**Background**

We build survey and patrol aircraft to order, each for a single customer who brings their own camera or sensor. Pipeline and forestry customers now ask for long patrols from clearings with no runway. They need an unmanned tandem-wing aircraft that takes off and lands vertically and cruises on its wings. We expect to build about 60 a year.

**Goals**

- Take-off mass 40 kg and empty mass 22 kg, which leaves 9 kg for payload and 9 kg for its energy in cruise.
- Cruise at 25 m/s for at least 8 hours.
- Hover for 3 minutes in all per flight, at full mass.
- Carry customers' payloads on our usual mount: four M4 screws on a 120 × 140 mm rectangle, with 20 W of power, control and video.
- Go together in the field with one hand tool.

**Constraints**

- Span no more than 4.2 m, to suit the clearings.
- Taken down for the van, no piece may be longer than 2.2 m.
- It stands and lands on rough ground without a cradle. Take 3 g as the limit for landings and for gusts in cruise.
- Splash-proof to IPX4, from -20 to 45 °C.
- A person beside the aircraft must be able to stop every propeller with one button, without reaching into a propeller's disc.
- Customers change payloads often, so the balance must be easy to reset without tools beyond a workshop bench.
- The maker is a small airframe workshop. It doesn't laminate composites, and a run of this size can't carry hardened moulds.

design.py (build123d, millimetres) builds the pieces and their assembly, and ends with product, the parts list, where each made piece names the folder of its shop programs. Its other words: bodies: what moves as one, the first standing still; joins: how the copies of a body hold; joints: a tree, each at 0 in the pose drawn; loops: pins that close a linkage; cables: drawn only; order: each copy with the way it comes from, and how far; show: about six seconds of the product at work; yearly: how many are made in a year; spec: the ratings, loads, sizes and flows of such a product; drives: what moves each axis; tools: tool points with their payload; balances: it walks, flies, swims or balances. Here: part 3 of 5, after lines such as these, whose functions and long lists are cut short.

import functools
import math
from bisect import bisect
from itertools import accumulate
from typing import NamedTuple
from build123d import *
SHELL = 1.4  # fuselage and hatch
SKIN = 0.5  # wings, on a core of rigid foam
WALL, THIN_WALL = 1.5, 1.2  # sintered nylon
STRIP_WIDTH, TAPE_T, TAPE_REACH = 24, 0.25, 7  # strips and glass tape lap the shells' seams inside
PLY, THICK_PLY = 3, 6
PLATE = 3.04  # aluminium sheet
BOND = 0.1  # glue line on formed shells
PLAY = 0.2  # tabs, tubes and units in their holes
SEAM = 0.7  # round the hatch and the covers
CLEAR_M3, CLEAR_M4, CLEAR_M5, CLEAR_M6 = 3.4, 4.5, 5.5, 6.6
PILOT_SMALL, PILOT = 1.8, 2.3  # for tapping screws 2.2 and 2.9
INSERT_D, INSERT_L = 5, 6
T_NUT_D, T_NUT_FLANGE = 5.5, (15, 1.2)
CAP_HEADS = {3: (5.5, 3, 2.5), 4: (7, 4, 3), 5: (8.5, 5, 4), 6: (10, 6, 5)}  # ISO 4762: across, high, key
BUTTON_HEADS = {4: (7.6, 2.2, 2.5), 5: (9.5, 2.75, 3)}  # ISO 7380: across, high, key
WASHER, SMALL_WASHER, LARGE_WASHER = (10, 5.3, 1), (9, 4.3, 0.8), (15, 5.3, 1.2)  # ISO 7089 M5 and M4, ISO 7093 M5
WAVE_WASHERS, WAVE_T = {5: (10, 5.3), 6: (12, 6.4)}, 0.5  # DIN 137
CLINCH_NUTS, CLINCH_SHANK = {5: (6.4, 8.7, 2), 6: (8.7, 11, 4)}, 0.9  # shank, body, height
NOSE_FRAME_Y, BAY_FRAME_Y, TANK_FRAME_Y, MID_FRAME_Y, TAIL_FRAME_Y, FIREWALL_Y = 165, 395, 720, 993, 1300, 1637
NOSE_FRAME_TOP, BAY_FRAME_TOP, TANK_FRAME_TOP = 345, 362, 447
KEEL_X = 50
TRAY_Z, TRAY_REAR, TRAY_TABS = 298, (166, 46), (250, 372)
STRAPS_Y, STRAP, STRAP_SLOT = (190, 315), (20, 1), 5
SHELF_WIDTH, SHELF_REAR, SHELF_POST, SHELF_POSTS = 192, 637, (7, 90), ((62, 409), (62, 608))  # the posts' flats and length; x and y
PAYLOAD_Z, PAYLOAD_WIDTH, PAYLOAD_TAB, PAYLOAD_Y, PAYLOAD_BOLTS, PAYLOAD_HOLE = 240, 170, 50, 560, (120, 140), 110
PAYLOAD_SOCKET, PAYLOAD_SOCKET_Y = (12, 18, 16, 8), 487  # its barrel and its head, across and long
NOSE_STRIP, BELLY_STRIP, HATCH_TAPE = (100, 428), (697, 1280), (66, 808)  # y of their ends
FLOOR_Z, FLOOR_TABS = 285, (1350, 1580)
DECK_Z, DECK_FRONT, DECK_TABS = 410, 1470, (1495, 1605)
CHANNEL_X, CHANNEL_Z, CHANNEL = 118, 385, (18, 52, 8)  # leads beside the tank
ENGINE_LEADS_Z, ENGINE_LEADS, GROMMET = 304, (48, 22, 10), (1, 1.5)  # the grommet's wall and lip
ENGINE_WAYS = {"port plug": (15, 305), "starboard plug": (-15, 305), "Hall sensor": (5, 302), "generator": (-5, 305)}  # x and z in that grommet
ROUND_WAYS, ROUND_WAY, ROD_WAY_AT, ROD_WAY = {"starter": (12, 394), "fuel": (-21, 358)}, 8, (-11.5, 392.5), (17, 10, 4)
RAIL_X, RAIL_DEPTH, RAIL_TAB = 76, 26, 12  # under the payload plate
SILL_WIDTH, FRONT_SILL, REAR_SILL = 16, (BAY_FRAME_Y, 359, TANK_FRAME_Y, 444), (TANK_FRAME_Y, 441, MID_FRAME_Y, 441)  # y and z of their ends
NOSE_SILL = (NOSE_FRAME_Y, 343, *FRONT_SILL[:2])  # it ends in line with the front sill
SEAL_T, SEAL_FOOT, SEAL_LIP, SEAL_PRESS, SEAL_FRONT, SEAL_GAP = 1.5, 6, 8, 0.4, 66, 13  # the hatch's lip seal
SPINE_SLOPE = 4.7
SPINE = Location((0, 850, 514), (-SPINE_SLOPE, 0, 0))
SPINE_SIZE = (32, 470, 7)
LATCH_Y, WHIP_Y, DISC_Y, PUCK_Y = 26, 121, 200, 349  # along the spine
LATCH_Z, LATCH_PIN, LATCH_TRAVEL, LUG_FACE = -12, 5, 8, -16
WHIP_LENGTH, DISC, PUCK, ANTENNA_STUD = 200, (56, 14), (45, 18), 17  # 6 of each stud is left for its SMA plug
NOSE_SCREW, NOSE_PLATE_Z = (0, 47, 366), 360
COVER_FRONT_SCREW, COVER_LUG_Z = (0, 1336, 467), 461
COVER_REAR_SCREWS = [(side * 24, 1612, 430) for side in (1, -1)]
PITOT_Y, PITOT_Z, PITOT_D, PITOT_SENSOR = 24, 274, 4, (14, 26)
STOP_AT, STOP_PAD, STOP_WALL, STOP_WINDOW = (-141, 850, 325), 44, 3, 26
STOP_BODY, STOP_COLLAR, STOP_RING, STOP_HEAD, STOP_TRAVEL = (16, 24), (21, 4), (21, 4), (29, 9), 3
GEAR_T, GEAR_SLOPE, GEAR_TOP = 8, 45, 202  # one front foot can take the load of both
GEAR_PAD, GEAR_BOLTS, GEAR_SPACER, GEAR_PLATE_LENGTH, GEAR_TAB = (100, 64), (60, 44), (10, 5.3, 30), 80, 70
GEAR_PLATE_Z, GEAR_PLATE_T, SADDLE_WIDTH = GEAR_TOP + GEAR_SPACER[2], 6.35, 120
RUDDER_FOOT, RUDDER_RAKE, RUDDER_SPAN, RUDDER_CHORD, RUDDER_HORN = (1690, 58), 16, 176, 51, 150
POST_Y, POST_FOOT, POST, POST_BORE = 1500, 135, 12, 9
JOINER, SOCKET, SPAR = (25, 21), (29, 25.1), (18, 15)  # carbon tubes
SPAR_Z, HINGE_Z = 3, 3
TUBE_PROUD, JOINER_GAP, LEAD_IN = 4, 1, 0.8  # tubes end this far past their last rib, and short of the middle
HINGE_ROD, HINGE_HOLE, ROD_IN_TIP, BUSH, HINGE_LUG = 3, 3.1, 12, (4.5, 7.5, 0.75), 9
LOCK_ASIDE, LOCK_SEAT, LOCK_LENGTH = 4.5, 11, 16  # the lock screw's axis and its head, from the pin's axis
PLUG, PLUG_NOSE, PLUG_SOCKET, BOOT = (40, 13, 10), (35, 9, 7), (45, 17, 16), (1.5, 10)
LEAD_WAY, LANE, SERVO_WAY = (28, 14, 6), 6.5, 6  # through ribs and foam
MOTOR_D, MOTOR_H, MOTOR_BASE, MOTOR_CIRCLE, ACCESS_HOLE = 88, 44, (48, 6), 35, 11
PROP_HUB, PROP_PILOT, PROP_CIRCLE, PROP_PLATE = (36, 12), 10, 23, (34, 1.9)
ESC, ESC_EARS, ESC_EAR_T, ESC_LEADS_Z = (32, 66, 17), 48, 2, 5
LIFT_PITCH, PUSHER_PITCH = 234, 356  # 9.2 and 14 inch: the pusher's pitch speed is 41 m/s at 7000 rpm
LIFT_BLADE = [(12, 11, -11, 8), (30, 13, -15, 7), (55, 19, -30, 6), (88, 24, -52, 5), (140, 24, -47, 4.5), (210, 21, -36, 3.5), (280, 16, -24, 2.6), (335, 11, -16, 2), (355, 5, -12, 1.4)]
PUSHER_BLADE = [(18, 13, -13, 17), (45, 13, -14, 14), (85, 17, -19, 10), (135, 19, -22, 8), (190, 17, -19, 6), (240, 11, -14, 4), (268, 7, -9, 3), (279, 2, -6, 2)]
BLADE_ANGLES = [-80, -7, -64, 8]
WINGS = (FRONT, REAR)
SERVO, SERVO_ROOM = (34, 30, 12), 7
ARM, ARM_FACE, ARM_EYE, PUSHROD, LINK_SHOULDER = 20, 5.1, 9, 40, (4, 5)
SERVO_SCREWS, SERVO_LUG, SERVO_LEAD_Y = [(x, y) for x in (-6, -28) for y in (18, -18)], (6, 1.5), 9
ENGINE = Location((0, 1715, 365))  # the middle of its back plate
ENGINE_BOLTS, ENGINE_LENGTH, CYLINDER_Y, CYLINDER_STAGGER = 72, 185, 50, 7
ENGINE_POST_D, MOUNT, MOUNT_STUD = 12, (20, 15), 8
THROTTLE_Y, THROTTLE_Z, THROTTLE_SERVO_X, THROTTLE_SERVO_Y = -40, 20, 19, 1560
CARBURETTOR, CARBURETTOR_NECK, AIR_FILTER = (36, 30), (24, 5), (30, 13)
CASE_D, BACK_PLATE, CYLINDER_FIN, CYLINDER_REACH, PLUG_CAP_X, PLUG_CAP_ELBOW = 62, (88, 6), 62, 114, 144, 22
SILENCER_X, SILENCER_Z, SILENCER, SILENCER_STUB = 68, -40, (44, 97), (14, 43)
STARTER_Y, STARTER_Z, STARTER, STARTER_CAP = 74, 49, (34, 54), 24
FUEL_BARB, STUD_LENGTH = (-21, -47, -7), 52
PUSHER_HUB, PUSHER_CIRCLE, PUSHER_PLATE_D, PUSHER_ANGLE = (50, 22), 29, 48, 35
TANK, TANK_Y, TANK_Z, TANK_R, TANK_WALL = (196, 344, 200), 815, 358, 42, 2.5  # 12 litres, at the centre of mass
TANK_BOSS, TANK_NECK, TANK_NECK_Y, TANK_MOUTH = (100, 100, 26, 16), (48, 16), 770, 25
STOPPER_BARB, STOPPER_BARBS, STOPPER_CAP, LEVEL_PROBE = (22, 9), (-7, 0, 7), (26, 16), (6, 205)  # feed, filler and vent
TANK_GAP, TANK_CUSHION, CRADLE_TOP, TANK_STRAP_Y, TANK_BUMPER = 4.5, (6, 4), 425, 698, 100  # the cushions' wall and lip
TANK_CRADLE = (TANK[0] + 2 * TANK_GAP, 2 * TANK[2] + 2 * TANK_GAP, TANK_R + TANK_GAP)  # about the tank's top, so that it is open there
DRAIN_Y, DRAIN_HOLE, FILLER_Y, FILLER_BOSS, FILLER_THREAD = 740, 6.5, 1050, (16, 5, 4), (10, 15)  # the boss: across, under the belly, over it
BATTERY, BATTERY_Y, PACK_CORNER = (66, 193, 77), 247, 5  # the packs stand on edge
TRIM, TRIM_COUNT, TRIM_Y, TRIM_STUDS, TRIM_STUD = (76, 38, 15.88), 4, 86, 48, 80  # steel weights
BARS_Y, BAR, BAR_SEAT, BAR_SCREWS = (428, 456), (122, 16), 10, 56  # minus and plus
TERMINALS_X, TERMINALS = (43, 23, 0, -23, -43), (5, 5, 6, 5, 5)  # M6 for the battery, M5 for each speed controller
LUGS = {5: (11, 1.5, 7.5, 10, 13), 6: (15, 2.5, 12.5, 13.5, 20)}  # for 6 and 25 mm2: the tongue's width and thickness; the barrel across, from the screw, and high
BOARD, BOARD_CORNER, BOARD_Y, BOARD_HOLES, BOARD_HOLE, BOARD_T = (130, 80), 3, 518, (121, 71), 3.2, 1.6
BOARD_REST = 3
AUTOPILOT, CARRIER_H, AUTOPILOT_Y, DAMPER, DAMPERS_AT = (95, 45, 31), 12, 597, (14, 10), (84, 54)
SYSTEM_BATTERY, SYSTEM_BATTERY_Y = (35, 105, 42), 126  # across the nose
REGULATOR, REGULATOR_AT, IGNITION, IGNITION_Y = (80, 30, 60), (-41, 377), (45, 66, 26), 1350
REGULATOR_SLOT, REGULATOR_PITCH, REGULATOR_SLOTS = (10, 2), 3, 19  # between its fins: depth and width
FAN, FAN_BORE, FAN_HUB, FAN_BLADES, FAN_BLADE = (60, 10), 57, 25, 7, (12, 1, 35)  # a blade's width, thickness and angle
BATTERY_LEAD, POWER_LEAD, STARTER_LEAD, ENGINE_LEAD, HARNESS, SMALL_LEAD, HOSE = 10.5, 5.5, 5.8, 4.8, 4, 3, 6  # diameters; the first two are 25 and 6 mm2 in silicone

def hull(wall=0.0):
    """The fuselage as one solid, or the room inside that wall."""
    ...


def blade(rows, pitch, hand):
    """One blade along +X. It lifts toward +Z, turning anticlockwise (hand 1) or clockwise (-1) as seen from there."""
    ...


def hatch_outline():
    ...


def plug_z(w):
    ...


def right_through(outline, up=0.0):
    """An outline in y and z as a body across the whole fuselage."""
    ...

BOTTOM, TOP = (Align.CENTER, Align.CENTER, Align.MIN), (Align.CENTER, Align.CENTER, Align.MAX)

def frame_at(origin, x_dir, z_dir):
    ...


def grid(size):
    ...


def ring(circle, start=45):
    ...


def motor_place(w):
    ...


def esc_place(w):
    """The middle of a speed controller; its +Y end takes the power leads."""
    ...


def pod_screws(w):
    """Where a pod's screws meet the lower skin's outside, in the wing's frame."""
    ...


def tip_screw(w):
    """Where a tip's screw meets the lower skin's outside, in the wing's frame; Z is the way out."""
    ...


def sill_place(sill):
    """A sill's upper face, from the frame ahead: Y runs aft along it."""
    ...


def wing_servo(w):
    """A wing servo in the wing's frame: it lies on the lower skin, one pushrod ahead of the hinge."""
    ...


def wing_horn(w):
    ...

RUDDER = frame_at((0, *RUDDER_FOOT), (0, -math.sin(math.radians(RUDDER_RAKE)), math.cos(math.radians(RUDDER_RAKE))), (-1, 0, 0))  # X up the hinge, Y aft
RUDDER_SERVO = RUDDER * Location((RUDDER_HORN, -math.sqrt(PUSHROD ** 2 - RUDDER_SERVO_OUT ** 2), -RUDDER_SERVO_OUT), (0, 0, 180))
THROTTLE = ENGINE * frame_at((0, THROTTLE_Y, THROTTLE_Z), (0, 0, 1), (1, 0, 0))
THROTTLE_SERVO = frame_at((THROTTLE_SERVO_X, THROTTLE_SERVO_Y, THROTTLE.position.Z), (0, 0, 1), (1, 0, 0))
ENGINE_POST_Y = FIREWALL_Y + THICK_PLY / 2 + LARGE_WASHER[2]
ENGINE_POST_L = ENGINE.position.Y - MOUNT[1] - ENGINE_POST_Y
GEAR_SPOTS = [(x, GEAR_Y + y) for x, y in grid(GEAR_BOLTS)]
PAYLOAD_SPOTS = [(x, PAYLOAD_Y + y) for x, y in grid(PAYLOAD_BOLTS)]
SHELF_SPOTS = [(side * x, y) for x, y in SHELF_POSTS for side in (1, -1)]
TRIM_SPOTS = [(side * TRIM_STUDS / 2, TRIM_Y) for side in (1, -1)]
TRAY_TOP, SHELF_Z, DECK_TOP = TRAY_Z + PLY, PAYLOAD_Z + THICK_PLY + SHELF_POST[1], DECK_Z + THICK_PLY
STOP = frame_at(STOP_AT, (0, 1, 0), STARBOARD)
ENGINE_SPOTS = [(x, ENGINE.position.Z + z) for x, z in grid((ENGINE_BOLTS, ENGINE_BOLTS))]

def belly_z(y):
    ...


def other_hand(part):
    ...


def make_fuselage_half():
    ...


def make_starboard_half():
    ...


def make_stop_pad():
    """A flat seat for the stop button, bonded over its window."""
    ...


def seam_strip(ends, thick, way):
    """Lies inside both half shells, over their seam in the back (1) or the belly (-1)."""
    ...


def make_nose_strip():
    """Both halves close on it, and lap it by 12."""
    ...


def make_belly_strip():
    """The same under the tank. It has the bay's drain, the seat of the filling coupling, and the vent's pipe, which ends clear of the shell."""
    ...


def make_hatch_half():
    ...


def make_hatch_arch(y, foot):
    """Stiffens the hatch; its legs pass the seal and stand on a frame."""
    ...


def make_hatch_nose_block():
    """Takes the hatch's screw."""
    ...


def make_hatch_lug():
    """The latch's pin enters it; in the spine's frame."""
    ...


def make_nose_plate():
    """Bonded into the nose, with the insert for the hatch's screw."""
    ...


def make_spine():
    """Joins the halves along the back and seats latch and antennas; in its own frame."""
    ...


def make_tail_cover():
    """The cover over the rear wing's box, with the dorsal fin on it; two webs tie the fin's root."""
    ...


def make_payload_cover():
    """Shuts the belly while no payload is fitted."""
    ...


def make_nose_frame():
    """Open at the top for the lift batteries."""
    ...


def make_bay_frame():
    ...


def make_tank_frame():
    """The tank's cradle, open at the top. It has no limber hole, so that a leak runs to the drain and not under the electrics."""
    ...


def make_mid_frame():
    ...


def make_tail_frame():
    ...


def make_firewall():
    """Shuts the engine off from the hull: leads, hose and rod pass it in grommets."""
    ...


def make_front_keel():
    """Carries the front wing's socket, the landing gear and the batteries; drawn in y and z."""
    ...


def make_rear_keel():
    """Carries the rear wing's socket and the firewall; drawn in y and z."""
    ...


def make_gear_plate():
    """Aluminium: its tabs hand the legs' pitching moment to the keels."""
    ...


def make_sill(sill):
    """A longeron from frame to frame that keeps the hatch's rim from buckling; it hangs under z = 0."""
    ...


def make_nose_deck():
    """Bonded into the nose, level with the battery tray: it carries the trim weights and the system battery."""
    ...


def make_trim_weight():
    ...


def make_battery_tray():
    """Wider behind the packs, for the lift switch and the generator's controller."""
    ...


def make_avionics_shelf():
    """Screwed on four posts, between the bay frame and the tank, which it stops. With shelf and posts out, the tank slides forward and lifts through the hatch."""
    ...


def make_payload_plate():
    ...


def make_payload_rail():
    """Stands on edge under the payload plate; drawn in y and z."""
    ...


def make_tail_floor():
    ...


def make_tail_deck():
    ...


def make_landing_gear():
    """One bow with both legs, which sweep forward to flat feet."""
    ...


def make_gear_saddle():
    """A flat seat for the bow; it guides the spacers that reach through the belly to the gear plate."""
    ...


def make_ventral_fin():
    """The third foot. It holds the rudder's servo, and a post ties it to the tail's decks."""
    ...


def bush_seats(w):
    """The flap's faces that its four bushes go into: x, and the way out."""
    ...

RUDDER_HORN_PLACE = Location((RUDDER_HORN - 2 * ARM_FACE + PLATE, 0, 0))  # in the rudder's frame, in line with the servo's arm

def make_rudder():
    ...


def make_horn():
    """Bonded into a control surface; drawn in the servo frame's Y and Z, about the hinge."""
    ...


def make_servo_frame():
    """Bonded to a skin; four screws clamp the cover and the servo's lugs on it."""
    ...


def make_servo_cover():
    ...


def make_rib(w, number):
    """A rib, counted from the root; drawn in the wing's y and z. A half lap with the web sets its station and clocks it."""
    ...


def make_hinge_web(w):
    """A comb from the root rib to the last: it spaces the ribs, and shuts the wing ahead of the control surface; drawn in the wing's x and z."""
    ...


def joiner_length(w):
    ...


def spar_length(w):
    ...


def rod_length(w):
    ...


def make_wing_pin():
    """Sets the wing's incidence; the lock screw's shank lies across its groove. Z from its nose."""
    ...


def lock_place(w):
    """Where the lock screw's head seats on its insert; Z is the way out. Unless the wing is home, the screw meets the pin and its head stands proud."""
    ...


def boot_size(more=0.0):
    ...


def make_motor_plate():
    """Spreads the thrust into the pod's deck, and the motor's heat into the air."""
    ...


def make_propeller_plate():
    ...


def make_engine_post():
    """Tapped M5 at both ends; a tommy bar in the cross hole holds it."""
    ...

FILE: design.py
def make_power_tray():
    """Keeps the bus bars apart and carries the power board; z from the shelf."""
    front, rear = min(BARS_Y) - BAR[1] / 2 - 2, BOARD_Y + BOARD[1] / 2
    with BuildPart() as tray:
        with BuildSketch():
            with Locations((0, (front + rear) / 2)):
                RectangleRounded(BOARD[0] + 2, rear - front, 5)
            with Locations((0, BOARD_Y)):
                RectangleRounded(BOARD[0] - 24, BOARD[1] - 20, 10, mode=Mode.SUBTRACT)
        extrude(amount=WALL)
        with Locations(*[(0, y) for y in BARS_Y]):
            Box(BAR[0] + 2, BAR[1], BAR_SEAT, align=BOTTOM)
            with Locations((0, 0, WALL)):
                Box(2 * BAR_SCREWS - 10, BAR[1] - 2 * WALL, BAR_SEAT, align=BOTTOM, mode=Mode.SUBTRACT)
            with Locations((BAR_SCREWS, 0), (-BAR_SCREWS, 0)):
                Cylinder(PILOT / 2, 2 * BAR_SEAT, mode=Mode.SUBTRACT)
        with Locations((0, sum(BARS_Y) / 2)):
            Box(BAR[0] + 2, 2, 2.5 * BAR_SEAT, align=BOTTOM)
        with Locations(*[(x, BOARD_Y + y) for x, y in grid(BOARD_HOLES)]):
            Cylinder(3.5, BAR_SEAT, align=BOTTOM)
            Cylinder(PILOT / 2, 3 * BAR_SEAT, mode=Mode.SUBTRACT)
        with Locations(*[(0, BOARD_Y + side * (BOARD[1] - BOARD_REST) / 2) for side in (1, -1)]):  # under the plugs, midway between the screws
            Box(4 * BOARD_REST, BOARD_REST, BAR_SEAT, align=BOTTOM)
    return tray.part


def make_bus_bar():
    """The battery's terminal is in the middle, so that its 48 mm2 carry half of the current each way; the holes take clinch nuts."""
    with BuildPart() as bar:
        with BuildSketch():
            RectangleRounded(*BAR, 3)
            for x, d in zip(TERMINALS_X, TERMINALS):
                with Locations((x, 0)):
                    Circle(CLINCH_NUTS[d][0] / 2, mode=Mode.SUBTRACT)
            with Locations((BAR_SCREWS, 0), (-BAR_SCREWS, 0)):
                Circle(CLEAR_M3 / 2, mode=Mode.SUBTRACT)
        extrude(amount=PLATE)
    return bar.part


def make_power_board():
    """Fuses each servo and the payload, makes the three 5 V rails, fans out the signals and switches the ignition."""
    with BuildPart() as board:
        with BuildSketch():
            RectangleRounded(*BOARD, BOARD_CORNER)
            with GridLocations(*BOARD_HOLES, 2, 2):
                Circle(BOARD_HOLE / 2, mode=Mode.SUBTRACT)
        extrude(amount=BOARD_T)
    return board.part


def make_autopilot_plate():
    with BuildPart() as plate:
        with BuildSketch():
            RectangleRounded(DAMPERS_AT[0] + DAMPER[0] + 4, DAMPERS_AT[1] + DAMPER[0] + 4, 9)
            RectangleRounded(60, 24, 10, mode=Mode.SUBTRACT)
        extrude(amount=PLY)
    return plate.part


# ================================================================ bought: fasteners and tubes
def make_cap_screw(d, length):
    head, height, key = CAP_HEADS[d]
    with BuildPart() as screw:
        Cylinder(head / 2, height, align=BOTTOM)
        Cylinder(d / 2, length, align=TOP)
        with BuildSketch(Plane.XY.offset(height)):
            RegularPolygon(key / 2, 6, major_radius=False)
        extrude(amount=-0.55 * height, mode=Mode.SUBTRACT)
    return screw.part


def make_button_screw(d, length):
    head, height, key = BUTTON_HEADS[d]
    with BuildPart() as screw:
        Cylinder(head / 2, height, align=BOTTOM)
        fillet(screw.edges().sort_by(Axis.Z)[-1], height - 0.5)
        Cylinder(d / 2, length, align=TOP)
        with BuildSketch(Plane.XY.offset(height)):
            RegularPolygon(key / 2, 6, major_radius=False)
        extrude(amount=-0.6 * height, mode=Mode.SUBTRACT)
    return screw.part


def make_set_screw(d, length):
    """ISO 4026 M4."""
    with BuildPart() as screw:
        Cylinder(d / 2, length, align=TOP)
        with BuildSketch():
            RegularPolygon(1, 6, major_radius=False)
        extrude(amount=-2.5, mode=Mode.SUBTRACT)
    return screw.part


def make_tapping_screw(d, length, head, height):
    with BuildPart() as screw:
        Cylinder(head / 2, height, align=BOTTOM)
        fillet(screw.edges().sort_by(Axis.Z)[-1], height / 2)
        Cylinder(d / 2, length, align=TOP)
        with Locations((0, 0, height), Location((0, 0, height), (0, 0, 90))):
            Box(head / 2, 0.6, height / 2, align=TOP, mode=Mode.SUBTRACT)
    return screw.part


def make_link_screw():
    """A pushrod's eye turns on its shoulder."""
    d, length = LINK_SHOULDER
    with BuildPart() as screw:
        Cylinder(1.5, 3, align=TOP)
        Cylinder(d / 2, length, align=BOTTOM)
        with Locations((0, 0, length)):
            Cylinder(3.5, 2.5, align=BOTTOM)
        with BuildSketch(Plane.XY.offset(length + 2.5)):
            RegularPolygon(1, 6, major_radius=False)
        extrude(amount=-1.5, mode=Mode.SUBTRACT)
    return screw.part


def make_tube(outer, inner, length, align=BOTTOM):
    """Also washers, inserts, and with no bore rods and pins."""
    with BuildPart() as tube:
        Cylinder(outer / 2, length, align=align)
        if inner:
            Cylinder(inner / 2, length, align=align, mode=Mode.SUBTRACT)
    return tube.part


def make_spar_tube(size, length, mouth=False):
    """A carbon tube with a lead-in at both ends: outside, or inside a socket's mouths."""
    with BuildPart() as tube:
        add(make_tube(*size, length))
        chamfer(tube.edges().filter_by(GeomType.CIRCLE).group_by(SortBy.RADIUS)[0 if mouth else -1], LEAD_IN)
    return tube.part


def make_flanged(outer, inner, length, flange, thick):
    """A T-nut or a bush: the flange lies above z = 0."""
    with BuildPart() as flanged:
        Cylinder(flange / 2, thick, align=BOTTOM)
        Cylinder(outer / 2, length, align=TOP)
        Cylinder(inner / 2, 2 * (length + thick), mode=Mode.SUBTRACT)
    return flanged.part


def make_nut(d, flats, height, collar=0.0):
    """With a collar, a nylon-insert nut."""
    with BuildPart() as nut:
        with BuildSketch():
            RegularPolygon(flats / 2, 6, major_radius=False)
        extrude(amount=height)
        Cylinder(flats / 2 - 0.2, height + collar, align=BOTTOM)
        Cylinder(d / 2, height + collar, align=BOTTOM, mode=Mode.SUBTRACT)
    return nut.part


def make_hexagon_screw(d, length, flats, height):
    """Also a stand-off with a stud."""
    with BuildPart() as screw:
        with BuildSketch():
            RegularPolygon(flats / 2, 6, major_radius=False)
        extrude(amount=height)
        Cylinder(d / 2, length, align=TOP)
    return screw.part


def make_shelf_post():
    with BuildPart() as post:
        add(make_hexagon_screw(4, THICK_PLY, *SHELF_POST))
        with Locations((0, 0, SHELF_POST[1])):
            Cylinder(2, 10, align=TOP, mode=Mode.SUBTRACT)
    return post.part


# ================================================================ bought: drives
def make_lift_stator():
    """Hangs from its base at z = 0."""
    with BuildPart() as stator:
        Cylinder(MOTOR_BASE[0] / 2, MOTOR_BASE[1], align=TOP)
        Cylinder(11, 33, align=TOP)
        with BuildSketch(Plane.XY.offset(-10)):
            Circle(27)
            with PolarLocations(33, 24):
                RectangleRounded(13.6, 6.2, 1.5)
            with PolarLocations(18.5, 6):
                Circle(5.5, mode=Mode.SUBTRACT)
        extrude(amount=-20)
        Cylinder(PROP_PILOT / 2 + 0.05, 33, align=TOP, mode=Mode.SUBTRACT)
        with Locations(*ring(MOTOR_CIRCLE)):
            Cylinder(2, MOTOR_BASE[1], align=TOP, mode=Mode.SUBTRACT)
    return stator.part


def make_lift_rotor():
    """The bell with its shaft and the propeller's pilot."""
    r, pilot, end = MOTOR_D / 2, PROP_PILOT / 2, -MOTOR_H - PROP_HUB[1] - PROP_PLATE[1]
    with BuildPart() as rotor:
        with BuildSketch(Plane.XZ):
            Polygon((0, -1), (0, end), (pilot, end), (pilot, -MOTOR_H), (PROP_HUB[0] / 2, -MOTOR_H), (PROP_HUB[0] / 2 + 2, -40), (r - 2, -37), (r, -35),
                    (r, -7), (r - 3.5, -7), (r - 3.5, -33.2), (pilot, -33.2), (pilot, -1), align=None)
        revolve(axis=Axis.Z)
        with PolarLocations(30, 8):
            Cylinder(7.5, 50, align=TOP, mode=Mode.SUBTRACT)
        with Locations(*[(x, y, -MOTOR_H) for x, y in ring(PROP_CIRCLE)]):
            Cylinder(1.5, 8, align=BOTTOM, mode=Mode.SUBTRACT)
    return rotor.part


def propeller(rows, pitch, hand, hub, circle, hole):
    one = blade(rows, pitch, hand)
    with BuildPart() as screw:
        Cylinder(hub[0] / 2, hub[1])
        add([one, one.rotate(Axis.Z, 180)])
        Cylinder(PROP_PILOT / 2 + 0.05, hub[1], mode=Mode.SUBTRACT)
        with Locations(*ring(circle)):
            Cylinder(hole / 2, hub[1], mode=Mode.SUBTRACT)
    return screw.part


def make_lift_propeller(hand):
    return propeller(LIFT_BLADE, LIFT_PITCH, hand, PROP_HUB, PROP_CIRCLE, 3.2)


def make_pusher_propeller():
    return propeller(PUSHER_BLADE, PUSHER_PITCH, -1, PUSHER_HUB, PUSHER_CIRCLE, 5.2)


def make_speed_controller():
    """Its fins lie in the rotor's wash."""
    with BuildPart() as esc:
        Box(*ESC)
        fillet(esc.edges().filter_by(Axis.Z), 3)
        with BuildSketch():
            SlotOverall(ESC_EARS + 10, 10)
            with Locations((ESC_EARS / 2, 0), (-ESC_EARS / 2, 0)):
                Circle(CLEAR_M3 / 2, mode=Mode.SUBTRACT)
        extrude(amount=-ESC_EAR_T)
        with Locations((0, 0, -ESC[2] / 2)):
            with GridLocations(3.6, 0, 7, 1):
                Box(2, ESC[1], 3.5, align=BOTTOM, mode=Mode.SUBTRACT)
    return esc.part


def make_servo():
    with BuildPart() as case:
        Box(*SERVO, align=(Align.MAX, Align.CENTER, Align.CENTER))
        chamfer(case.edges().filter_by(Axis.X).group_by(Axis.Z)[-1], 1)
        with BuildSketch(Plane.XY.offset(-SERVO[2] / 2)):
            with Locations(*SERVO_SCREWS):
                Rectangle(SERVO_LUG[0], SERVO_LUG[0])
                Circle(1.15, mode=Mode.SUBTRACT)
        extrude(amount=SERVO_LUG[1])
        with BuildSketch(Plane.YZ):
            Circle(2.55)
        extrude(amount=-6, mode=Mode.SUBTRACT)
    return case.part


def make_arm(spindle):
    """A servo's arm or the throttle's lever, on its spindle."""
    with BuildPart() as arm:
        with BuildSketch(Plane.YZ.offset(ARM_FACE)):
            Circle(ARM_EYE / 2)
            Rectangle(ARM_EYE - 2, ARM, align=(Align.CENTER, Align.MAX))
            with Locations((0, -ARM)):
                Circle(ARM_EYE / 2)
                Circle(1.5, mode=Mode.SUBTRACT)
        extrude(amount=-PLATE)
        with BuildSketch(Plane.YZ.offset(ARM_FACE)):
            Circle(2.5)
        extrude(amount=-ARM_FACE - spindle)
    return arm.part


def make_pushrod(length):
    """An M3 rod with two rod ends, along X from the first eye."""
    width = LINK_SHOULDER[1] - 0.4
    with BuildPart() as rod:
        with Locations((length / 2, 0, LINK_SHOULDER[1] / 2)):
            Cylinder(1.5, length, rotation=(0, 90, 0))
            with GridLocations(length - 14, 0, 2, 1):
                Cylinder(2.1, 14, rotation=(0, 90, 0))
            with GridLocations(length, 0, 2, 1):
                Cylinder(ARM_EYE / 2, width)
                Cylinder(LINK_SHOULDER[0] / 2 + 0.05, width, mode=Mode.SUBTRACT)
    return rod.part


# ================================================================ bought: engine
ALONG_Y = Plane((0, 0, 0), x_dir=(1, 0, 0), z_dir=(0, 1, 0))


def cylinder_y(side):
    return CYLINDER_Y - side * CYLINDER_STAGGER

def make_engine():
    """Crankcase, cylinders, carburettor and the generator's stator; y aft from the back plate."""
    r = CASE_D / 2
    with BuildPart() as engine:
        with BuildSketch(ALONG_Y):
            RectangleRounded(BACK_PLATE[0], BACK_PLATE[0], 8)
            with PolarLocations(BACK_PLATE[0] / 2 + 24, 4):
                Circle(34, mode=Mode.SUBTRACT)
            with GridLocations(ENGINE_BOLTS, ENGINE_BOLTS, 2, 2):
                Circle(CLEAR_M5 / 2, mode=Mode.SUBTRACT)
        extrude(amount=BACK_PLATE[1])
        with BuildSketch():
            Polygon((0, 1), (r, 1), (r, 88), (19, 118), (19, 132), (12, 132), (12, 138), (26, 138), (26, 159), (7.55, 159), (7.55, 90), (0, 90), align=None)
        revolve(axis=Axis.Y)
        for side in (1, -1):
            barrel = Plane((0, cylinder_y(side), 0), x_dir=(0, 1, 0), z_dir=(side, 0, 0))
            with Locations(barrel):
                Box(50, 50, r + 4, align=BOTTOM)
                Cylinder(20, CYLINDER_REACH - 8, align=BOTTOM)
                Cylinder(8, CYLINDER_REACH + 4, align=BOTTOM)
                with Locations((0, 0, CYLINDER_REACH)):
                    with GridLocations(0, 6, 1, 8):
                        Box(CYLINDER_FIN - 12, 1.8, 15, align=TOP)
            with BuildSketch(*[barrel.offset(r + 15 + 5 * k) for k in range(12)]):
                RectangleRounded(CYLINDER_FIN, CYLINDER_FIN, 16)
            extrude(amount=1.8)
            with Locations((side * (SILENCER_X - 8), cylinder_y(side), 0)):
                Box(20, 26, -SILENCER_Z, align=TOP)
        with Locations((0, THROTTLE_Y, 0)):  # carburettor
            Box(*CARBURETTOR, 2 * THROTTLE_Z)
            Cylinder(2.55, THROTTLE_Z, align=BOTTOM, mode=Mode.SUBTRACT)
        with BuildSketch(ALONG_Y):
            Circle(15)
        extrude(amount=THROTTLE_Y + 10)
        mouth = ALONG_Y.offset(THROTTLE_Y - CARBURETTOR[1] / 2 - CARBURETTOR_NECK[1])
        with BuildSketch(mouth):
            Circle(CARBURETTOR_NECK[0] / 2)
        extrude(amount=CARBURETTOR_NECK[1])
        with BuildSketch(mouth):
            Circle(9)
        extrude(amount=15, mode=Mode.SUBTRACT)
        with Locations(FUEL_BARB):
            Cylinder(2, 12, rotation=(-90, 0, 0), align=BOTTOM)
            with Locations((0, 14, 0)):
                Box(8, 7, 7)
    return engine.part


def make_crankshaft():
    """With the generator's bell, the starter's ring gear, the hub and its stud; z aft from the hub's face."""
    with BuildPart() as crank:
        with BuildSketch(Plane.XZ):
            Polygon((0, STUD_LENGTH), (0, -94), (7.5, -94), (7.5, -25.8), (27, -25.8), (27, -50), (30, -50), (30, -19), (37, -19), (37, -13), (22, -13), (22, 0),
                    (PROP_PILOT / 2, 0), (PROP_PILOT / 2, STUD_LENGTH), align=None)
        revolve(axis=Axis.Z)
        with BuildSketch(Plane.XY.offset(-19)):
            with PolarLocations(38, 48):
                Trapezoid(3.4, 3.6, 70, rotation=-90)
        extrude(amount=6)
        with Locations(*ring(PUSHER_CIRCLE)):
            Cylinder(2.5, 13, align=TOP, mode=Mode.SUBTRACT)
    return crank.part


def make_starter_motor():
    with BuildPart() as motor:
        Cylinder(STARTER[0] / 2, STARTER[1], align=BOTTOM)
        chamfer(motor.edges().filter_by(GeomType.CIRCLE), 1)
    return motor.part


def make_starter_gearbox():
    """The cradle on the crankcase, with the motor's end cap, the gear case and the pinion; in the engine's frame."""
    axis, rear = ALONG_Y.shift_origin((0, 0, STARTER_Z)), STARTER_Y + STARTER[1]
    with BuildPart() as gearbox:
        with Locations((0, STARTER_Y - 12, 24)):
            Box(32, STARTER[1] + 12, 16, align=(Align.CENTER, Align.MIN, Align.MIN))
        for y, d, length in ((STARTER_Y, 30, -STARTER_CAP), (rear, 36, 14), (rear, 18, 44)):
            with BuildSketch(axis.offset(y)):
                Circle(d / 2)
            extrude(amount=length)
        with BuildSketch(axis.offset(STARTER_Y)):
            Circle(STARTER[0] / 2)
        extrude(amount=STARTER[1], mode=Mode.SUBTRACT)
        with BuildSketch(ALONG_Y):
            Circle(CASE_D / 2)
        extrude(amount=rear, mode=Mode.SUBTRACT)
    return gearbox.part


def make_silencer():
    """Hangs from z = 0."""
    with BuildPart() as silencer:
        Cylinder(SILENCER[0] / 2, SILENCER[1], align=TOP)
        fillet(silencer.edges().filter_by(GeomType.CIRCLE), 3)
        with Locations((0, 0, -SILENCER[1])):
            Cylinder(SILENCER_STUB[0] / 2, SILENCER_STUB[1], align=TOP)
            Cylinder(SILENCER_STUB[0] / 2 - 0.8, SILENCER_STUB[1], align=TOP, mode=Mode.SUBTRACT)
    return silencer.part


def make_air_filter():
    """Clamped on the carburettor's neck; its screen keeps spit-back and a backfire in. Drawn without its band"""
    with BuildPart() as air_filter:
        Cylinder(AIR_FILTER[0] / 2, AIR_FILTER[1], align=BOTTOM)
        fillet(air_filter.edges().sort_by(Axis.Z)[-1], 4)
        Cylinder(CARBURETTOR_NECK[0] / 2, CARBURETTOR_NECK[1] + 1, align=BOTTOM, mode=Mode.SUBTRACT)
    return air_filter.part


def make_plug_cap():
    """Z out along the spark plug; the elbow points to -X."""
    bend = PLUG_CAP_X - CYLINDER_REACH - 4
    with BuildPart() as cap:
        Cylinder(8, bend + 8, align=BOTTOM)
        fillet(cap.edges().sort_by(Axis.Z)[-1], 4)
        with Locations((0, 0, bend)):
            Cylinder(5, PLUG_CAP_ELBOW, rotation=(0, -90, 0), align=BOTTOM)
    return cap.part


def make_rubber_mount():
    with BuildPart() as mount:
        Cylinder(MOUNT[0] / 2, MOUNT[1], align=BOTTOM)
        Cylinder(2.5, MOUNT_STUD, align=TOP)
        with Locations((0, 0, MOUNT[1])):
            Cylinder(2.5, 7, align=TOP, mode=Mode.SUBTRACT)
    return mount.part


def make_tank_stopper():
    """Sealed, with the barbs for feed, filler and vent, and the level probe; its screw swells the rubber under the tank's wall."""
    with BuildPart() as stopper:
        Cylinder(TANK_MOUTH / 2 + 0.15, 10, align=TOP)
        with Locations((0, 0, -TANK_WALL - 1)):
            Cylinder(TANK_MOUTH / 2 + 1.5, 5, align=TOP)
        Cylinder(17, 3, align=BOTTOM)
        Cylinder(STOPPER_CAP[0] / 2, STOPPER_CAP[1], align=BOTTOM)
        with Locations((0, -7)):
            Cylinder(LEVEL_PROBE[0] / 2, LEVEL_PROBE[1], align=TOP)
        with Locations(*[(x, 0, STOPPER_BARB[1]) for x in STOPPER_BARBS]):
            Cylinder(2, STOPPER_BARB[0], rotation=(-90, 0, 0), align=BOTTOM)
    return stopper.part


def make_fuel_coupling():
    """Shuts itself when the filling hose comes off; its mouth is above z = 0."""
    d, length = FILLER_THREAD
    with BuildPart() as coupling:
        add(make_hexagon_screw(d, length, 14, 4))
        Cylinder(6, 12, align=BOTTOM)
        Cylinder(2, length + 10, align=TOP)
        with Locations((0, 0, 12)):
            Cylinder(3.5, 8, align=TOP, mode=Mode.SUBTRACT)
    return coupling.part


# ================================================================ bought: electrics
def make_case(size, corner=3, fins=0):
    """A boxed unit or a battery, standing on z = 0."""
    with BuildPart() as case:
        Box(*size, align=BOTTOM)
        fillet(case.edges().filter_by(Axis.Y).group_by(Axis.Z)[-1], corner)
        if fins:
            with Locations((0, 0, size[2])):
                with GridLocations(4, 0, fins, 1):
                    Box(2, size[1] / 3, 4, align=TOP, mode=Mode.SUBTRACT)
    return case.part


def make_generator_controller():
    """Potted in a case whose front is finned from end to end; it stands on z = 0."""
    with BuildPart() as controller:
        add(make_case(REGULATOR))
        with BuildSketch(Plane.XZ.offset(REGULATOR[1] / 2)):
            with Locations((0, REGULATOR[2] / 2)):
                with GridLocations(0, REGULATOR_PITCH, 1, REGULATOR_SLOTS):
                    Rectangle(REGULATOR[0], REGULATOR_SLOT[1])
        extrude(amount=-REGULATOR_SLOT[0], mode=Mode.SUBTRACT)
    return controller.part


def make_controller_fan():
    """Comes on the controller's fins, and blows the hull's air through them toward -Z."""
    (side, deep), (width, thick, angle) = FAN, FAN_BLADE
    with BuildPart() as fan:
        with BuildSketch():
            RectangleRounded(side, side, 4)
            Circle(FAN_BORE / 2, mode=Mode.SUBTRACT)
            Circle(FAN_HUB / 2)
        extrude(amount=deep)
        with PolarLocations(0, FAN_BLADES):
            with Locations(((FAN_BORE + FAN_HUB) / 4, 0, deep / 2)):
                Box((FAN_BORE - FAN_HUB) / 2 + 2, width, thick, rotation=(angle, 0, 0))
    return fan.part


def strap_round(outline):
    with BuildPart() as strap:
        with BuildSketch():
            add(outline)
            offset(amount=STRAP[1])
            add(outline, mode=Mode.SUBTRACT)
        extrude(amount=STRAP[0] / 2, both=True)
    return strap.part


def make_strap(width, height, deck):
    """A loop round a battery and its deck; its width lies along Z."""
    with BuildSketch() as outline:
        with Locations((0, (height - deck) / 2)):
            Rectangle(width, height + deck)
        fillet(outline.vertices().group_by(Axis.Y)[-1], PACK_CORNER)
    return strap_round(outline.sketch)


def make_tank_strap():
    """Round the tank and the payload plate; about the tank's middle."""
    half = [*((PAYLOAD_WIDTH / 2, z - TANK_Z) for z in (PAYLOAD_Z, PAYLOAD_Z + THICK_PLY)), (TANK[0] / 2, TANK_R - 8 - TANK[2] / 2), (TANK[0] / 2, TANK[2] / 2)]
    with BuildSketch() as outline:
        Polygon(*half, *[(-x, z) for x, z in half[::-1]], align=None)
        fillet(outline.vertices().group_by(Axis.Y)[-1], TANK_R)
    return strap_round(outline.sketch)


@functools.cache
def make_hatch_seal():
    """Stuck inside the port rim; its lip reaches under the hatch, which presses it in.
    It stops short of the nose block and the lug, where a drip falls clear of the electrics and drains."""
    with BuildPart() as seal:
        add(hull(SHELL - SEAL_PRESS))
        add(right_through(hatch_outline(), SEAM), mode=Mode.INTERSECT)
        add(hull(SHELL))
        add(hull(SHELL + SEAL_T), mode=Mode.SUBTRACT)
        add(right_through(hatch_outline(), -SEAL_FOOT), mode=Mode.INTERSECT)
        add(right_through(hatch_outline(), SEAL_LIP), mode=Mode.SUBTRACT)
        with Locations((SEAL_GAP, SEAL_FRONT, 0)):
            Box(200, 900, 600, align=(Align.MIN, Align.MIN, Align.MIN), mode=Mode.INTERSECT)
    return seal.part


def make_grommet(window, thick, section=GROMMET):
    """Lines a frame's window, for the leads or the tank."""
    (width, height, corner), (wall, lip) = window, section
    with BuildPart() as grommet:
        for more, half, mode in ((lip, thick / 2 + wall, Mode.ADD), (2 * lip, thick / 2, Mode.SUBTRACT), (0, thick / 2, Mode.ADD), (-wall, thick + wall, Mode.SUBTRACT)):
            with BuildSketch():
                RectangleRounded(width + 2 * more, height + 2 * more, corner + more)
            extrude(amount=half, both=True, mode=mode)
    return grommet.part


def make_round_grommet():
    with BuildPart() as grommet:
        with BuildSketch(Plane.XZ):
            (wall, lip), r, half = GROMMET, ROUND_WAY / 2, THICK_PLY / 2
            side = [(r - wall, half + wall), (r + lip, half + wall), (r + lip, half), (r, half)]
            Polygon(*side, *[(x, -z) for x, z in side[::-1]], align=None)
        revolve(axis=Axis.Z)
    return grommet.part


def make_firewall_grommet():
    """Blind, and pierced for the engine's leads."""
    with BuildPart() as grommet:
        add(make_grommet(ENGINE_LEADS, THICK_PLY))
        with BuildSketch():
            RectangleRounded(*ENGINE_LEADS)
            for name, (x, z) in ENGINE_WAYS.items():
                with Locations((x, z - ENGINE_LEADS_Z)):
                    Circle((SMALL_LEAD if name == "Hall sensor" else ENGINE_LEAD) / 2 + 0.1, mode=Mode.SUBTRACT)
        extrude(amount=GROMMET[0], both=True)
    return grommet.part


def make_cradle_cushion():
    """The channel in the tank frame's cradle; about the tank's top."""
    with BuildPart() as cushion:
        add(make_grommet(TANK_CRADLE, PLY, TANK_CUSHION))
        split(bisect_by=Plane.XZ.offset(TANK_Z + TANK[2] / 2 - CRADLE_TOP))
    return cushion.part


def make_tank_bumper():
    """The same channel on the shelf's rear edge."""
    wall, lip = TANK_CUSHION
    with BuildPart() as bumper:
        with Locations((0, (wall - lip) / 2, PLY / 2)):
            Box(TANK_BUMPER, wall + lip, PLY + 2 * wall)
        Box(TANK_BUMPER, lip, PLY, align=(Align.CENTER, Align.MAX, Align.MIN), mode=Mode.SUBTRACT)
    return bumper.part


def make_stop_switch():
    """For a panel hole of 16; the panel's face is at z = 0."""
    with BuildPart() as switch:
        Cylinder(STOP_BODY[0] / 2, STOP_BODY[1], align=TOP)
        Cylinder(STOP_COLLAR[0] / 2, STOP_COLLAR[1], align=BOTTOM)
        Cylinder(5.05, 2 * (STOP_COLLAR[1] + STOP_TRAVEL), mode=Mode.SUBTRACT)
    return switch.part


def make_stop_button():
    """It latches when pressed, and is turned to let go."""
    with BuildPart() as button:
        with Locations((0, 0, STOP_COLLAR[1] + STOP_TRAVEL)):
            Cylinder(STOP_HEAD[0] / 2, STOP_HEAD[1], align=BOTTOM)
            fillet(button.edges().sort_by(Axis.Z)[-1], 5)
            Cylinder(5, 2 * STOP_COLLAR[1] + STOP_TRAVEL, align=TOP)
    return button.part


def make_payload_socket():
    """Its head stands on the payload plate, and its mouth looks down."""
    barrel, length, head, height = PAYLOAD_SOCKET
    with BuildPart() as socket:
        Cylinder(head / 2, height, align=BOTTOM)
        Cylinder(barrel / 2, length, align=TOP)
        with Locations((0, 0, -length)):
            Cylinder(barrel / 2 - 1.5, 8, align=BOTTOM, mode=Mode.SUBTRACT)
    return socket.part


def make_autopilot():
    with BuildPart() as autopilot:
        Box(*AUTOPILOT[:2], CARRIER_H, align=BOTTOM)
        Box(38, 38, AUTOPILOT[2], align=BOTTOM)
        fillet(autopilot.edges().filter_by(Axis.Z), 3)
    return autopilot.part


def make_lug(d):
    """A tubular cable lug whose barrel stands upright."""
    width, thick, barrel, reach, height = LUGS[d]
    with BuildPart() as lug:
        with BuildSketch():
            with Locations((0, reach / 2)):
                SlotCenterToCenter(reach, width, rotation=90)
            Circle(WAVE_WASHERS[d][1] / 2, mode=Mode.SUBTRACT)
        extrude(amount=thick)
        with Locations((0, reach)):
            Cylinder(barrel / 2, height, align=BOTTOM)
    return lug.part


def keyed_shell(play):
    with BuildSketch() as shell:
        Trapezoid(PLUG_NOSE[0] + 2 * play, PLUG_NOSE[1] + 2 * play, 80)
        fillet(shell.vertices(), 2 + play)
    return shell.sketch


def make_wing_plug():
    """Z outboard from the wing's root."""
    with BuildPart() as plug:
        with BuildSketch():
            RectangleRounded(*PLUG[:2], 3)
        extrude(amount=PLUG[2])
        extrude(keyed_shell(0), -PLUG_NOSE[2])
        chamfer(plug.edges().group_by(Axis.Z)[0], LEAD_IN)
    return plug.part


def make_wing_socket():
    with BuildPart() as socket:
        with BuildSketch():
            RectangleRounded(*PLUG_SOCKET[:2], 4)
        extrude(amount=-PLUG_SOCKET[2])
        extrude(keyed_shell(0.15), -PLUG_NOSE[2] - PLAY, mode=Mode.SUBTRACT)
        chamfer(socket.faces().sort_by(Axis.Z)[-1].inner_wires()[0].edges(), LEAD_IN)
    return socket.part


def make_socket_boot():
    """The socket floats in it, so that pin and joiner carry the wing and the contacts don't."""
    with BuildPart() as boot:
        with BuildSketch():
            RectangleRounded(*boot_size())
            RectangleRounded(*boot_size(BOND - BOOT[0]), mode=Mode.SUBTRACT)
        extrude(amount=-BOOT[1])
    return boot.part


def make_latch():
    """The housing of the hatch's sprung latch, in the spine's frame."""
    with BuildPart() as latch:
        with Locations((0, LUG_FACE + 2, -SPINE_SIZE[2])):
            Box(14, LATCH_Y - LUG_FACE + 20, 10, align=(Align.CENTER, Align.MIN, Align.MAX))
        with BuildSketch(ALONG_Y.shift_origin((0, 0, LATCH_Z)).offset(LUG_FACE)):
            Circle(LATCH_PIN / 2 + 0.05)
        extrude(amount=LATCH_Y - LUG_FACE + 18, mode=Mode.SUBTRACT)
        with Locations((0, LATCH_Y, LATCH_Z)):
            Box(2.7, LATCH_TRAVEL + 2.5, 10, align=BOTTOM, mode=Mode.SUBTRACT)
    return latch.part


def make_latch_pin():
    with BuildPart() as pin:
        with BuildSketch(ALONG_Y.shift_origin((0, 0, LATCH_Z)).offset(LUG_FACE - 6)):
            Circle(LATCH_PIN / 2)
        extrude(amount=LATCH_Y - LUG_FACE + 10)
        with Locations((0, LATCH_Y - LATCH_TRAVEL / 2, LATCH_Z)):
            Cylinder(1.25, 16, align=BOTTOM)
            with Locations((0, 0, 15)):
                Cylinder(2.6, 8, align=BOTTOM)
    return pin.part


def make_whip_antenna():
    """Its knuckle is set so that it stands upright."""
    with BuildPart() as whip:
        Cylinder(3, ANTENNA_STUD, align=TOP)
        with BuildSketch():
            RegularPolygon(7, 6, major_radius=False)
        extrude(amount=8)
        with BuildSketch(Plane.XZ.rotated((SPINE_SLOPE, 0, 0))):
            Polygon((0, 5), (5, 5), (6.5, 14), (6.5, 0.55 * WHIP_LENGTH), (4, 0.75 * WHIP_LENGTH), (3, WHIP_LENGTH - 2), (2, WHIP_LENGTH), (0, WHIP_LENGTH), align=None)
        revolve(axis=Axis((0, 0, 0), Vector(0, 0, 1).rotate(Axis.X, SPINE_SLOPE)))
    return whip.part


def make_disc_antenna():
    with BuildPart() as disc:
        Cylinder(DISC[0] / 2, DISC[1], align=BOTTOM)
        fillet(disc.edges().sort_by(Axis.Z)[-1], DISC[1] - 3)
        Cylinder(3, ANTENNA_STUD, align=TOP)
        with Locations((0, 0, 5)):
            Cylinder(4.5, DISC[0] / 2 + 18, rotation=(-90, 0, 0), align=BOTTOM)
    return disc.part


def make_puck_antenna():
    with BuildPart() as puck:
        with BuildSketch():
            RectangleRounded(PUCK[0], PUCK[0], 9)
        extrude(amount=PUCK[1], taper=8)
        fillet(puck.edges().group_by(Axis.Z)[-1], 4)
        Cylinder(3, ANTENNA_STUD, align=TOP)
    return puck.part


def make_pitot():
    """Z forward from the nose frame's back; the sensor lies behind it."""
    length = NOSE_FRAME_Y + PLY / 2 - PITOT_Y
    with BuildPart() as pitot:
        Cylinder(PITOT_D / 2, length, align=BOTTOM)
        fillet(pitot.edges().sort_by(Axis.Z)[-1], 1.2)
        Cylinder(PITOT_SENSOR[0] / 2, PITOT_SENSOR[1], align=TOP)
        Cylinder(0.6, length, align=BOTTOM, mode=Mode.SUBTRACT)
    return pitot.part


# ================================================================ where the copies stand
# Lists run front port, front starboard, rear port, rear starboard; then rudder and throttle.
def pair(place, own="X"):
    """A place on the port side, and its match to starboard for a piece that is symmetric across its own X, Y or Z."""
    plane = Plane(place)
    origin, x, z = (Vector(-v.X, v.Y, v.Z) for v in (plane.origin, plane.x_dir, plane.z_dir))
    return [place, frame_at(origin, -x if own == "X" else x, -z if own == "Z" else z)]


def along_span(w, x, y, z, way=1):
    """A place in a port wing whose Z points outboard, or inboard."""
    return w.place * frame_at((x, y, z), (0, 1, 0), (way, 0, 0))


def station(y):
    return Location(Plane.XZ.offset(-y))


def sill_places(sill):
    return [sill_place(sill), sill_place(sill) * Location((0, 0, -THICK_PLY), (0, 180, 0))]


def rib_places(w, number):
    return [w.place * Location(Plane.YZ.offset(side * w.ribs[number - 1])) for side in (1, -1)]


def spots(places, points, z, turn=Location()):
    return [place * Pos(x, y, z) * turn for place in places for x, y in points]


OVER, AFT, AHEAD = Rot(180, 0, 0), Rot(-90, 0, 0), Rot(90, 0, 0)
SHELF_TOP, FLOOR_TOP, PAYLOAD_TOP = SHELF_Z + PLY, FLOOR_Z + PLY, PAYLOAD_Z + THICK_PLY
MOTORS = [place for w in WINGS for place in pair(motor_place(w))]
ROTORS = [place * Rot(0, 0, angle) for place, angle in zip(MOTORS, BLADE_ANGLES)]
PROPELLERS = [place * Pos(0, 0, -MOTOR_H - PROP_HUB[1] / 2) for place in ROTORS]
ESCS = [place for w in WINGS for place in pair(esc_place(w))]
PLUGS = [place for w in WINGS for place in pair(along_span(w, w.root[0], w.plug_y, plug_z(w)))]
LOCKS = [place for w in WINGS for place in pair(w.place * lock_place(w))]
BUSHES = [pair(along_span(w, x, w.hinge_y, HINGE_Z, way))[side] for w in WINGS for side in (0, 1) for x, way in bush_seats(w)]
RIB_GROMMETS = [pair(along_span(w, x, *w.way))[side] for w in WINGS for side in (0, 1) for x in w.metal_ribs]
TIP_SCREWS = [place for w in WINGS for place in pair(w.place * tip_screw(w))]
SERVOS = [*(place for w in WINGS for place in pair(w.place * wing_servo(w), "Y")), RUDDER_SERVO, THROTTLE_SERVO]
PIVOTS = [*(place for w in WINGS for place in pair(w.place * wing_horn(w), "Y")), RUDDER * Location((RUDDER_HORN, 0, 0), (0, 0, 180)), THROTTLE]
ARM_EYES, HORN_EYES = ([place * frame_at((ARM_FACE, 0, -ARM), (0, 1, 0), (1, 0, 0)) for place in places] for places in (SERVOS, PIVOTS))
PUSHRODS = [frame_at(a.position, b.position - a.position, Plane(a).z_dir) for a, b in zip(ARM_EYES, HORN_EYES)]
HORN_SEAT = frame_at((ARM_FACE - PLATE / 2, 0, 0), (0, 1, 0), (1, 0, 0))
HORNS = [*(place for w in WINGS for place in pair(w.place * wing_horn(w) * HORN_SEAT, "Z")), RUDDER * RUDDER_HORN_PLACE * HORN_SEAT]
COVERS = [place * Pos(0, 0, -SERVO[2] / 2) for place in SERVOS]
CRANK = ENGINE * Pos(0, ENGINE_LENGTH, 0) * AFT * Rot(0, 0, PUSHER_ANGLE - 90)
SPINNER_PLACE = CRANK * Pos(0, 0, PUSHER_HUB[1] + PLATE)
POSTS = [Pos(x, ENGINE_POST_Y, z) * AFT for x, z in ENGINE_SPOTS]
FIREWALL_SEATS = [*(place * Pos(0, 0, -LARGE_WASHER[2]) for place in POSTS), *(place * Pos(0, 0, -LARGE_WASHER[2] - THICK_PLY) * OVER for place in POSTS)]
ENGINE_SEATS = [place * Pos(0, 0, ENGINE_POST_L + MOUNT[1] + BACK_PLATE[1]) for place in POSTS]
GEAR_SEATS = [Pos(x, y, GEAR_TOP - GEAR_T) * OVER for x, y in GEAR_SPOTS]
POD_SEATS = [w.place * Pos(side * x, y, z) * OVER for w in WINGS for side in (1, -1) for x, y, z in pod_screws(w)]
TRIM_NUTS = [Pos(x, y, TRAY_TOP - THICK_PLY) * OVER for x, y in TRIM_SPOTS]
TRIM_SEATS = [Pos(x, y, TRAY_TOP + TRIM_COUNT * TRIM[2]) for x, y in TRIM_SPOTS]
T_NUTS = [*(Pos(x, y, PAYLOAD_TOP) for x, y in PAYLOAD_SPOTS), *(Pos(x, y, PAYLOAD_Z) * OVER for x, y in SHELF_SPOTS), *(Pos(x, y, DECK_Z) * OVER for x, y, _ in COVER_REAR_SCREWS), *TRIM_NUTS]
INSERTS = [*LOCKS, Pos(*NOSE_SCREW[:2], NOSE_PLATE_Z), Pos(*COVER_FRONT_SCREW[:2], COVER_LUG_Z), *(place * Pos(0, 0, -SKIN - 0.6) for place in POD_SEATS)]
BARS = [Location((0, y, SHELF_TOP + BAR_SEAT), (0, 0, turn)) for y, turn in zip(BARS_Y, (180, 0))]
STUDS = {d: [bar * Pos(x, 0, PLATE) for bar in BARS for x, size in zip(TERMINALS_X, TERMINALS) if size == d] for d in LUGS}
BOARD_PLACE = Pos(0, BOARD_Y, SHELF_TOP + BAR_SEAT)
AUTOPILOT_Z = SHELF_TOP + DAMPER[1] + PLY
STOPPER = Pos(0, TANK_NECK_Y, TANK_Z + TANK[2] / 2 + TANK_NECK[1])
FILLER = Pos(0, FILLER_Y, belly_z(FILLER_Y) - FILLER_BOSS[1]) * OVER
SYSTEM_BATTERY_PLACE = Location((0, SYSTEM_BATTERY_Y, TRAY_TOP), (0, 0, 90))
FAN_PLACE = Pos(*REGULATOR_AT, TRAY_TOP) * Pos(0, -REGULATOR[1] / 2, REGULATOR[2] / 2) * AHEAD
PITOT = Pos(0, NOSE_FRAME_Y + PLY / 2, PITOT_Z) * AHEAD

if __name__ == "__main__":
    front_ribs, rear_ribs = ([make_rib(w, n + 1) for n in range(len(w.ribs))] for w in WINGS)
    front_keel, rear_keel, t_nut, insert = make_front_keel(), make_rear_keel(), make_flanged(T_NUT_D, 4, THICK_PLY, *T_NUT_FLANGE), make_tube(INSERT_D, 4, INSERT_L, TOP)
    nose_sill, front_sill, rear_sill, payload_rail = make_sill(NOSE_SILL), make_sill(FRONT_SILL), make_sill(REAR_SILL), make_payload_rail()
    front_joiner, rear_joiner = (make_spar_tube(JOINER, joiner_length(w)) for w in WINGS)
    front_spar, rear_spar = (make_spar_tube(SPAR, spar_length(w)) for w in WINGS)
    front_web, rear_web = (make_hinge_web(w) for w in WINGS)
    front_rod, rear_rod = (make_tube(HINGE_ROD, 0, rod_length(w)) for w in WINGS)
    wing_pin, wing_plug, wing_socket, boot = make_wing_pin(), make_wing_plug(), make_wing_socket(), make_socket_boot()
    bush, shelf_post, trim_weight, trim_stud = make_flanged(BUSH[0], HINGE_ROD + 0.05, PLY, *BUSH[1:]), make_shelf_post(), make_trim_weight(), make_hexagon_screw(4, TRIM_STUD, 7, 2.8)
    motor_plate, stator, rotor, propeller_plate, controller = make_motor_plate(), make_lift_stator(), make_lift_rotor(), make_propeller_plate(), make_speed_controller()
    left_propeller, right_propeller = make_lift_propeller(1), make_lift_propeller(-1)
    servo, servo_arm, servo_frame, cover, horn = make_servo(), make_arm(5), make_servo_frame(), make_servo_cover(), make_horn()
    pushrod, link_screw = make_pushrod(PUSHROD), make_link_screw()
    engine_post, rubber_mount, silencer, plug_cap = make_engine_post(), make_rubber_mount(), make_silencer(), make_plug_cap()
    battery, strap, bus_bar, damper = make_case(BATTERY, PACK_CORNER), make_strap(2 * BATTERY[0], BATTERY[2], PLY), make_bus_bar(), make_tube(DAMPER[0], 0, DAMPER[1])
    lugs, wave_washers = {d: make_lug(d) for d in LUGS}, {d: make_tube(*size, WAVE_T) for d, size in WAVE_WASHERS.items()}
    clinch_nuts, terminal_screws = {d: make_flanged(shank, d, CLINCH_SHANK, *body) for d, (shank, *body) in CLINCH_NUTS.items()}, {d: make_cap_screw(d, 2 * d) for d in LUGS}
    m3x20, m4x8, m4x12, m4x16, m4x20 = (make_cap_screw(*size) for size in ((3, 20), (4, 8), (4, 12), (4, LOCK_LENGTH), (4, 20)))
    m5x12, m5x16, m5x35, gear_screw, pod_screw = make_cap_screw(5, 12), make_cap_screw(5, 16), make_cap_screw(5, 35), make_button_screw(5, 45), make_button_screw(4, 10)
    tapping_screw, long_screw, small_screw = make_tapping_screw(2.9, 9.5, 5.5, 2.4), make_tapping_screw(2.9, 13, 5.5, 2.4), make_tapping_screw(2.2, 9.5, 4.2, 1.8)
    washer, small_washer, large_washer, spacer = (make_tube(*size) for size in (WASHER, SMALL_WASHER, LARGE_WASHER, GEAR_SPACER))
    antenna_nut, trim_nut = make_nut(6, 10, 3), make_nut(4, 7, 3.2, 1.8)
    grommet, rib_grommet, round_grommet = make_grommet(CHANNEL, PLY), make_grommet(LEAD_WAY, PLATE), make_round_grommet()
    assembly = Compound(children=[
        Location() * make_fuselage_half(),  # Port fuselage half-1
        Location() * make_starboard_half(),  # Starboard fuselage half-1
        Location() * make_nose_strip(),  # Nose strip-1
        Location() * make_belly_strip(),  # Belly strip-1
        Location() * make_stop_pad(),  # Stop pad-1
        STOP * make_stop_switch(),  # Stop switch-1
        STOP * make_stop_button(),  # Stop button-1
        STOP * Pos(0, 0, -STOP_WALL) * make_tube(STOP_RING[0], STOP_BODY[0], STOP_RING[1], TOP),  # Stop ring-1
        Location() * make_hatch_half(),  # Port hatch half-1
        Location() * other_hand(make_hatch_half()),  # Starboard hatch half-1
        Location() * seam_strip(HATCH_TAPE, TAPE_T, 1),  # Hatch tape-1
        Location() * make_hatch_seal(),  # Port hatch seal-1
        Location() * other_hand(make_hatch_seal()),  # Starboard hatch seal-1
        *[place * nose_sill for place in sill_places(NOSE_SILL)],  # Nose sill
        *[place * front_sill for place in sill_places(FRONT_SILL)],  # Front sill
        *[place * rear_sill for place in sill_places(REAR_SILL)],  # Rear sill
        station(BAY_FRAME_Y) * make_hatch_arch(BAY_FRAME_Y, BAY_FRAME_TOP),  # Front hatch arch-1
        station(TANK_FRAME_Y) * make_hatch_arch(TANK_FRAME_Y, TANK_FRAME_TOP),  # Rear hatch arch-1
        Location() * make_hatch_nose_block(),  # Hatch nose block-1
        SPINE * make_hatch_lug(),  # Hatch lug-1

        Location() * make_nose_plate(),  # Nose plate-1
        SPINE * make_spine(),  # Spine-1
        SPINE * make_latch(),  # Latch-1
        SPINE * make_latch_pin(),  # Latch pin-1
        Location() * make_tail_cover(),  # Tail cover-1
        Location() * make_payload_cover(),  # Payload cover-1
        station(NOSE_FRAME_Y) * make_nose_frame(),  # Nose frame-1
        station(BAY_FRAME_Y) * make_bay_frame(),  # Bay frame-1
        station(TANK_FRAME_Y) * make_tank_frame(),  # Tank frame-1
        station(MID_FRAME_Y) * make_mid_frame(),  # Mid frame-1
        station(TAIL_FRAME_Y) * make_tail_frame(),  # Tail frame-1
        station(FIREWALL_Y) * make_firewall(),  # Firewall-1
        *[station(y) * Pos(x, CHANNEL_Z) * grommet for y in (TANK_FRAME_Y, MID_FRAME_Y) for x in (CHANNEL_X, -CHANNEL_X)],  # Grommet
        station(FIREWALL_Y) * Pos(0, ENGINE_LEADS_Z) * make_firewall_grommet(),  # Firewall grommet-1
        *[station(FIREWALL_Y) * Pos(*spot) * round_grommet for spot in ROUND_WAYS.values()],  # Round grommet
        station(FIREWALL_Y) * Pos(*ROD_WAY_AT) * make_grommet(ROD_WAY, THICK_PLY),  # Rod grommet-1
        *[Location(Plane.YZ.offset(x)) * front_keel for x in (KEEL_X, -KEEL_X)],  # Front keel
        *[Location(Plane.YZ.offset(x)) * rear_keel for x in (KEEL_X, -KEEL_X)],  # Rear keel
        Pos(0, 0, GEAR_PLATE_Z) * make_gear_plate(),  # Gear plate-1
        Pos(0, 0, TRAY_Z) * make_battery_tray(),  # Battery tray-1
        Pos(0, 0, TRAY_TOP - THICK_PLY) * make_nose_deck(),  # Nose deck-1
        *[place * Pos(0, 0, T_NUT_FLANGE[1]) * trim_stud for place in TRIM_NUTS],  # Trim stud
        *[Pos(0, TRIM_Y, TRAY_TOP + k * TRIM[2]) * trim_weight for k in range(TRIM_COUNT)],  # Trim weight
        *[place * small_washer for place in TRIM_SEATS],  # Trim washer
        *[place * Pos(0, 0, SMALL_WASHER[2]) * trim_nut for place in TRIM_SEATS],  # Trim nut
        Pos(0, 0, SHELF_Z) * make_avionics_shelf(),  # Avionics shelf-1
        *[Pos(x, y, PAYLOAD_TOP) * shelf_post for x, y in SHELF_SPOTS],  # Shelf post
        *[Pos(x, y, SHELF_TOP) * pod_screw for x, y in SHELF_SPOTS],  # Shelf screw
        Pos(0, PAYLOAD_SOCKET_Y, PAYLOAD_TOP) * make_payload_socket(),  # Payload socket-1
        Pos(0, 0, PAYLOAD_Z) * make_payload_plate(),  # Payload plate-1
        *[Location(Plane.YZ.offset(x)) * payload_rail for x in (RAIL_X, -RAIL_X)],  # Payload rail
        Pos(0, 0, FLOOR_Z) * make_tail_floor(),  # Tail floor-1
        Pos(0, 0, DECK_Z) * make_tail_deck(),  # Tail deck-1
        *[place * t_nut for place in T_NUTS],  # T-nut
        *[place * insert for place in INSERTS],  # Insert
        *[place * m4x16 for place in LOCKS],  # Lock screw
        *[Pos(*spot) * m4x12 for spot in (NOSE_SCREW, COVER_FRONT_SCREW)],  # Hatch screw
        *[Pos(*spot) * m4x20 for spot in COVER_REAR_SCREWS],  # Tail cover screw
        *[Pos(x, y, PAYLOAD_Z - 8) * OVER * m4x16 for x, y in PAYLOAD_SPOTS],  # Payload screw
        Location() * make_landing_gear(),  # Landing gear-1
        Location() * make_gear_saddle(),  # Gear saddle-1
        *[Pos(x, y, GEAR_TOP) * spacer for x, y in GEAR_SPOTS],  # Gear spacer
        *[place * Pos(0, 0, WASHER[2]) * gear_screw for place in GEAR_SEATS],  # Gear screw
        Location() * make_ventral_fin(),  # Ventral fin-1
        Pos(0, POST_Y, POST_FOOT) * make_tube(POST, POST_BORE, DECK_TOP - POST_FOOT),  # Fin post-1
        RUDDER * make_rudder(),  # Rudder-1
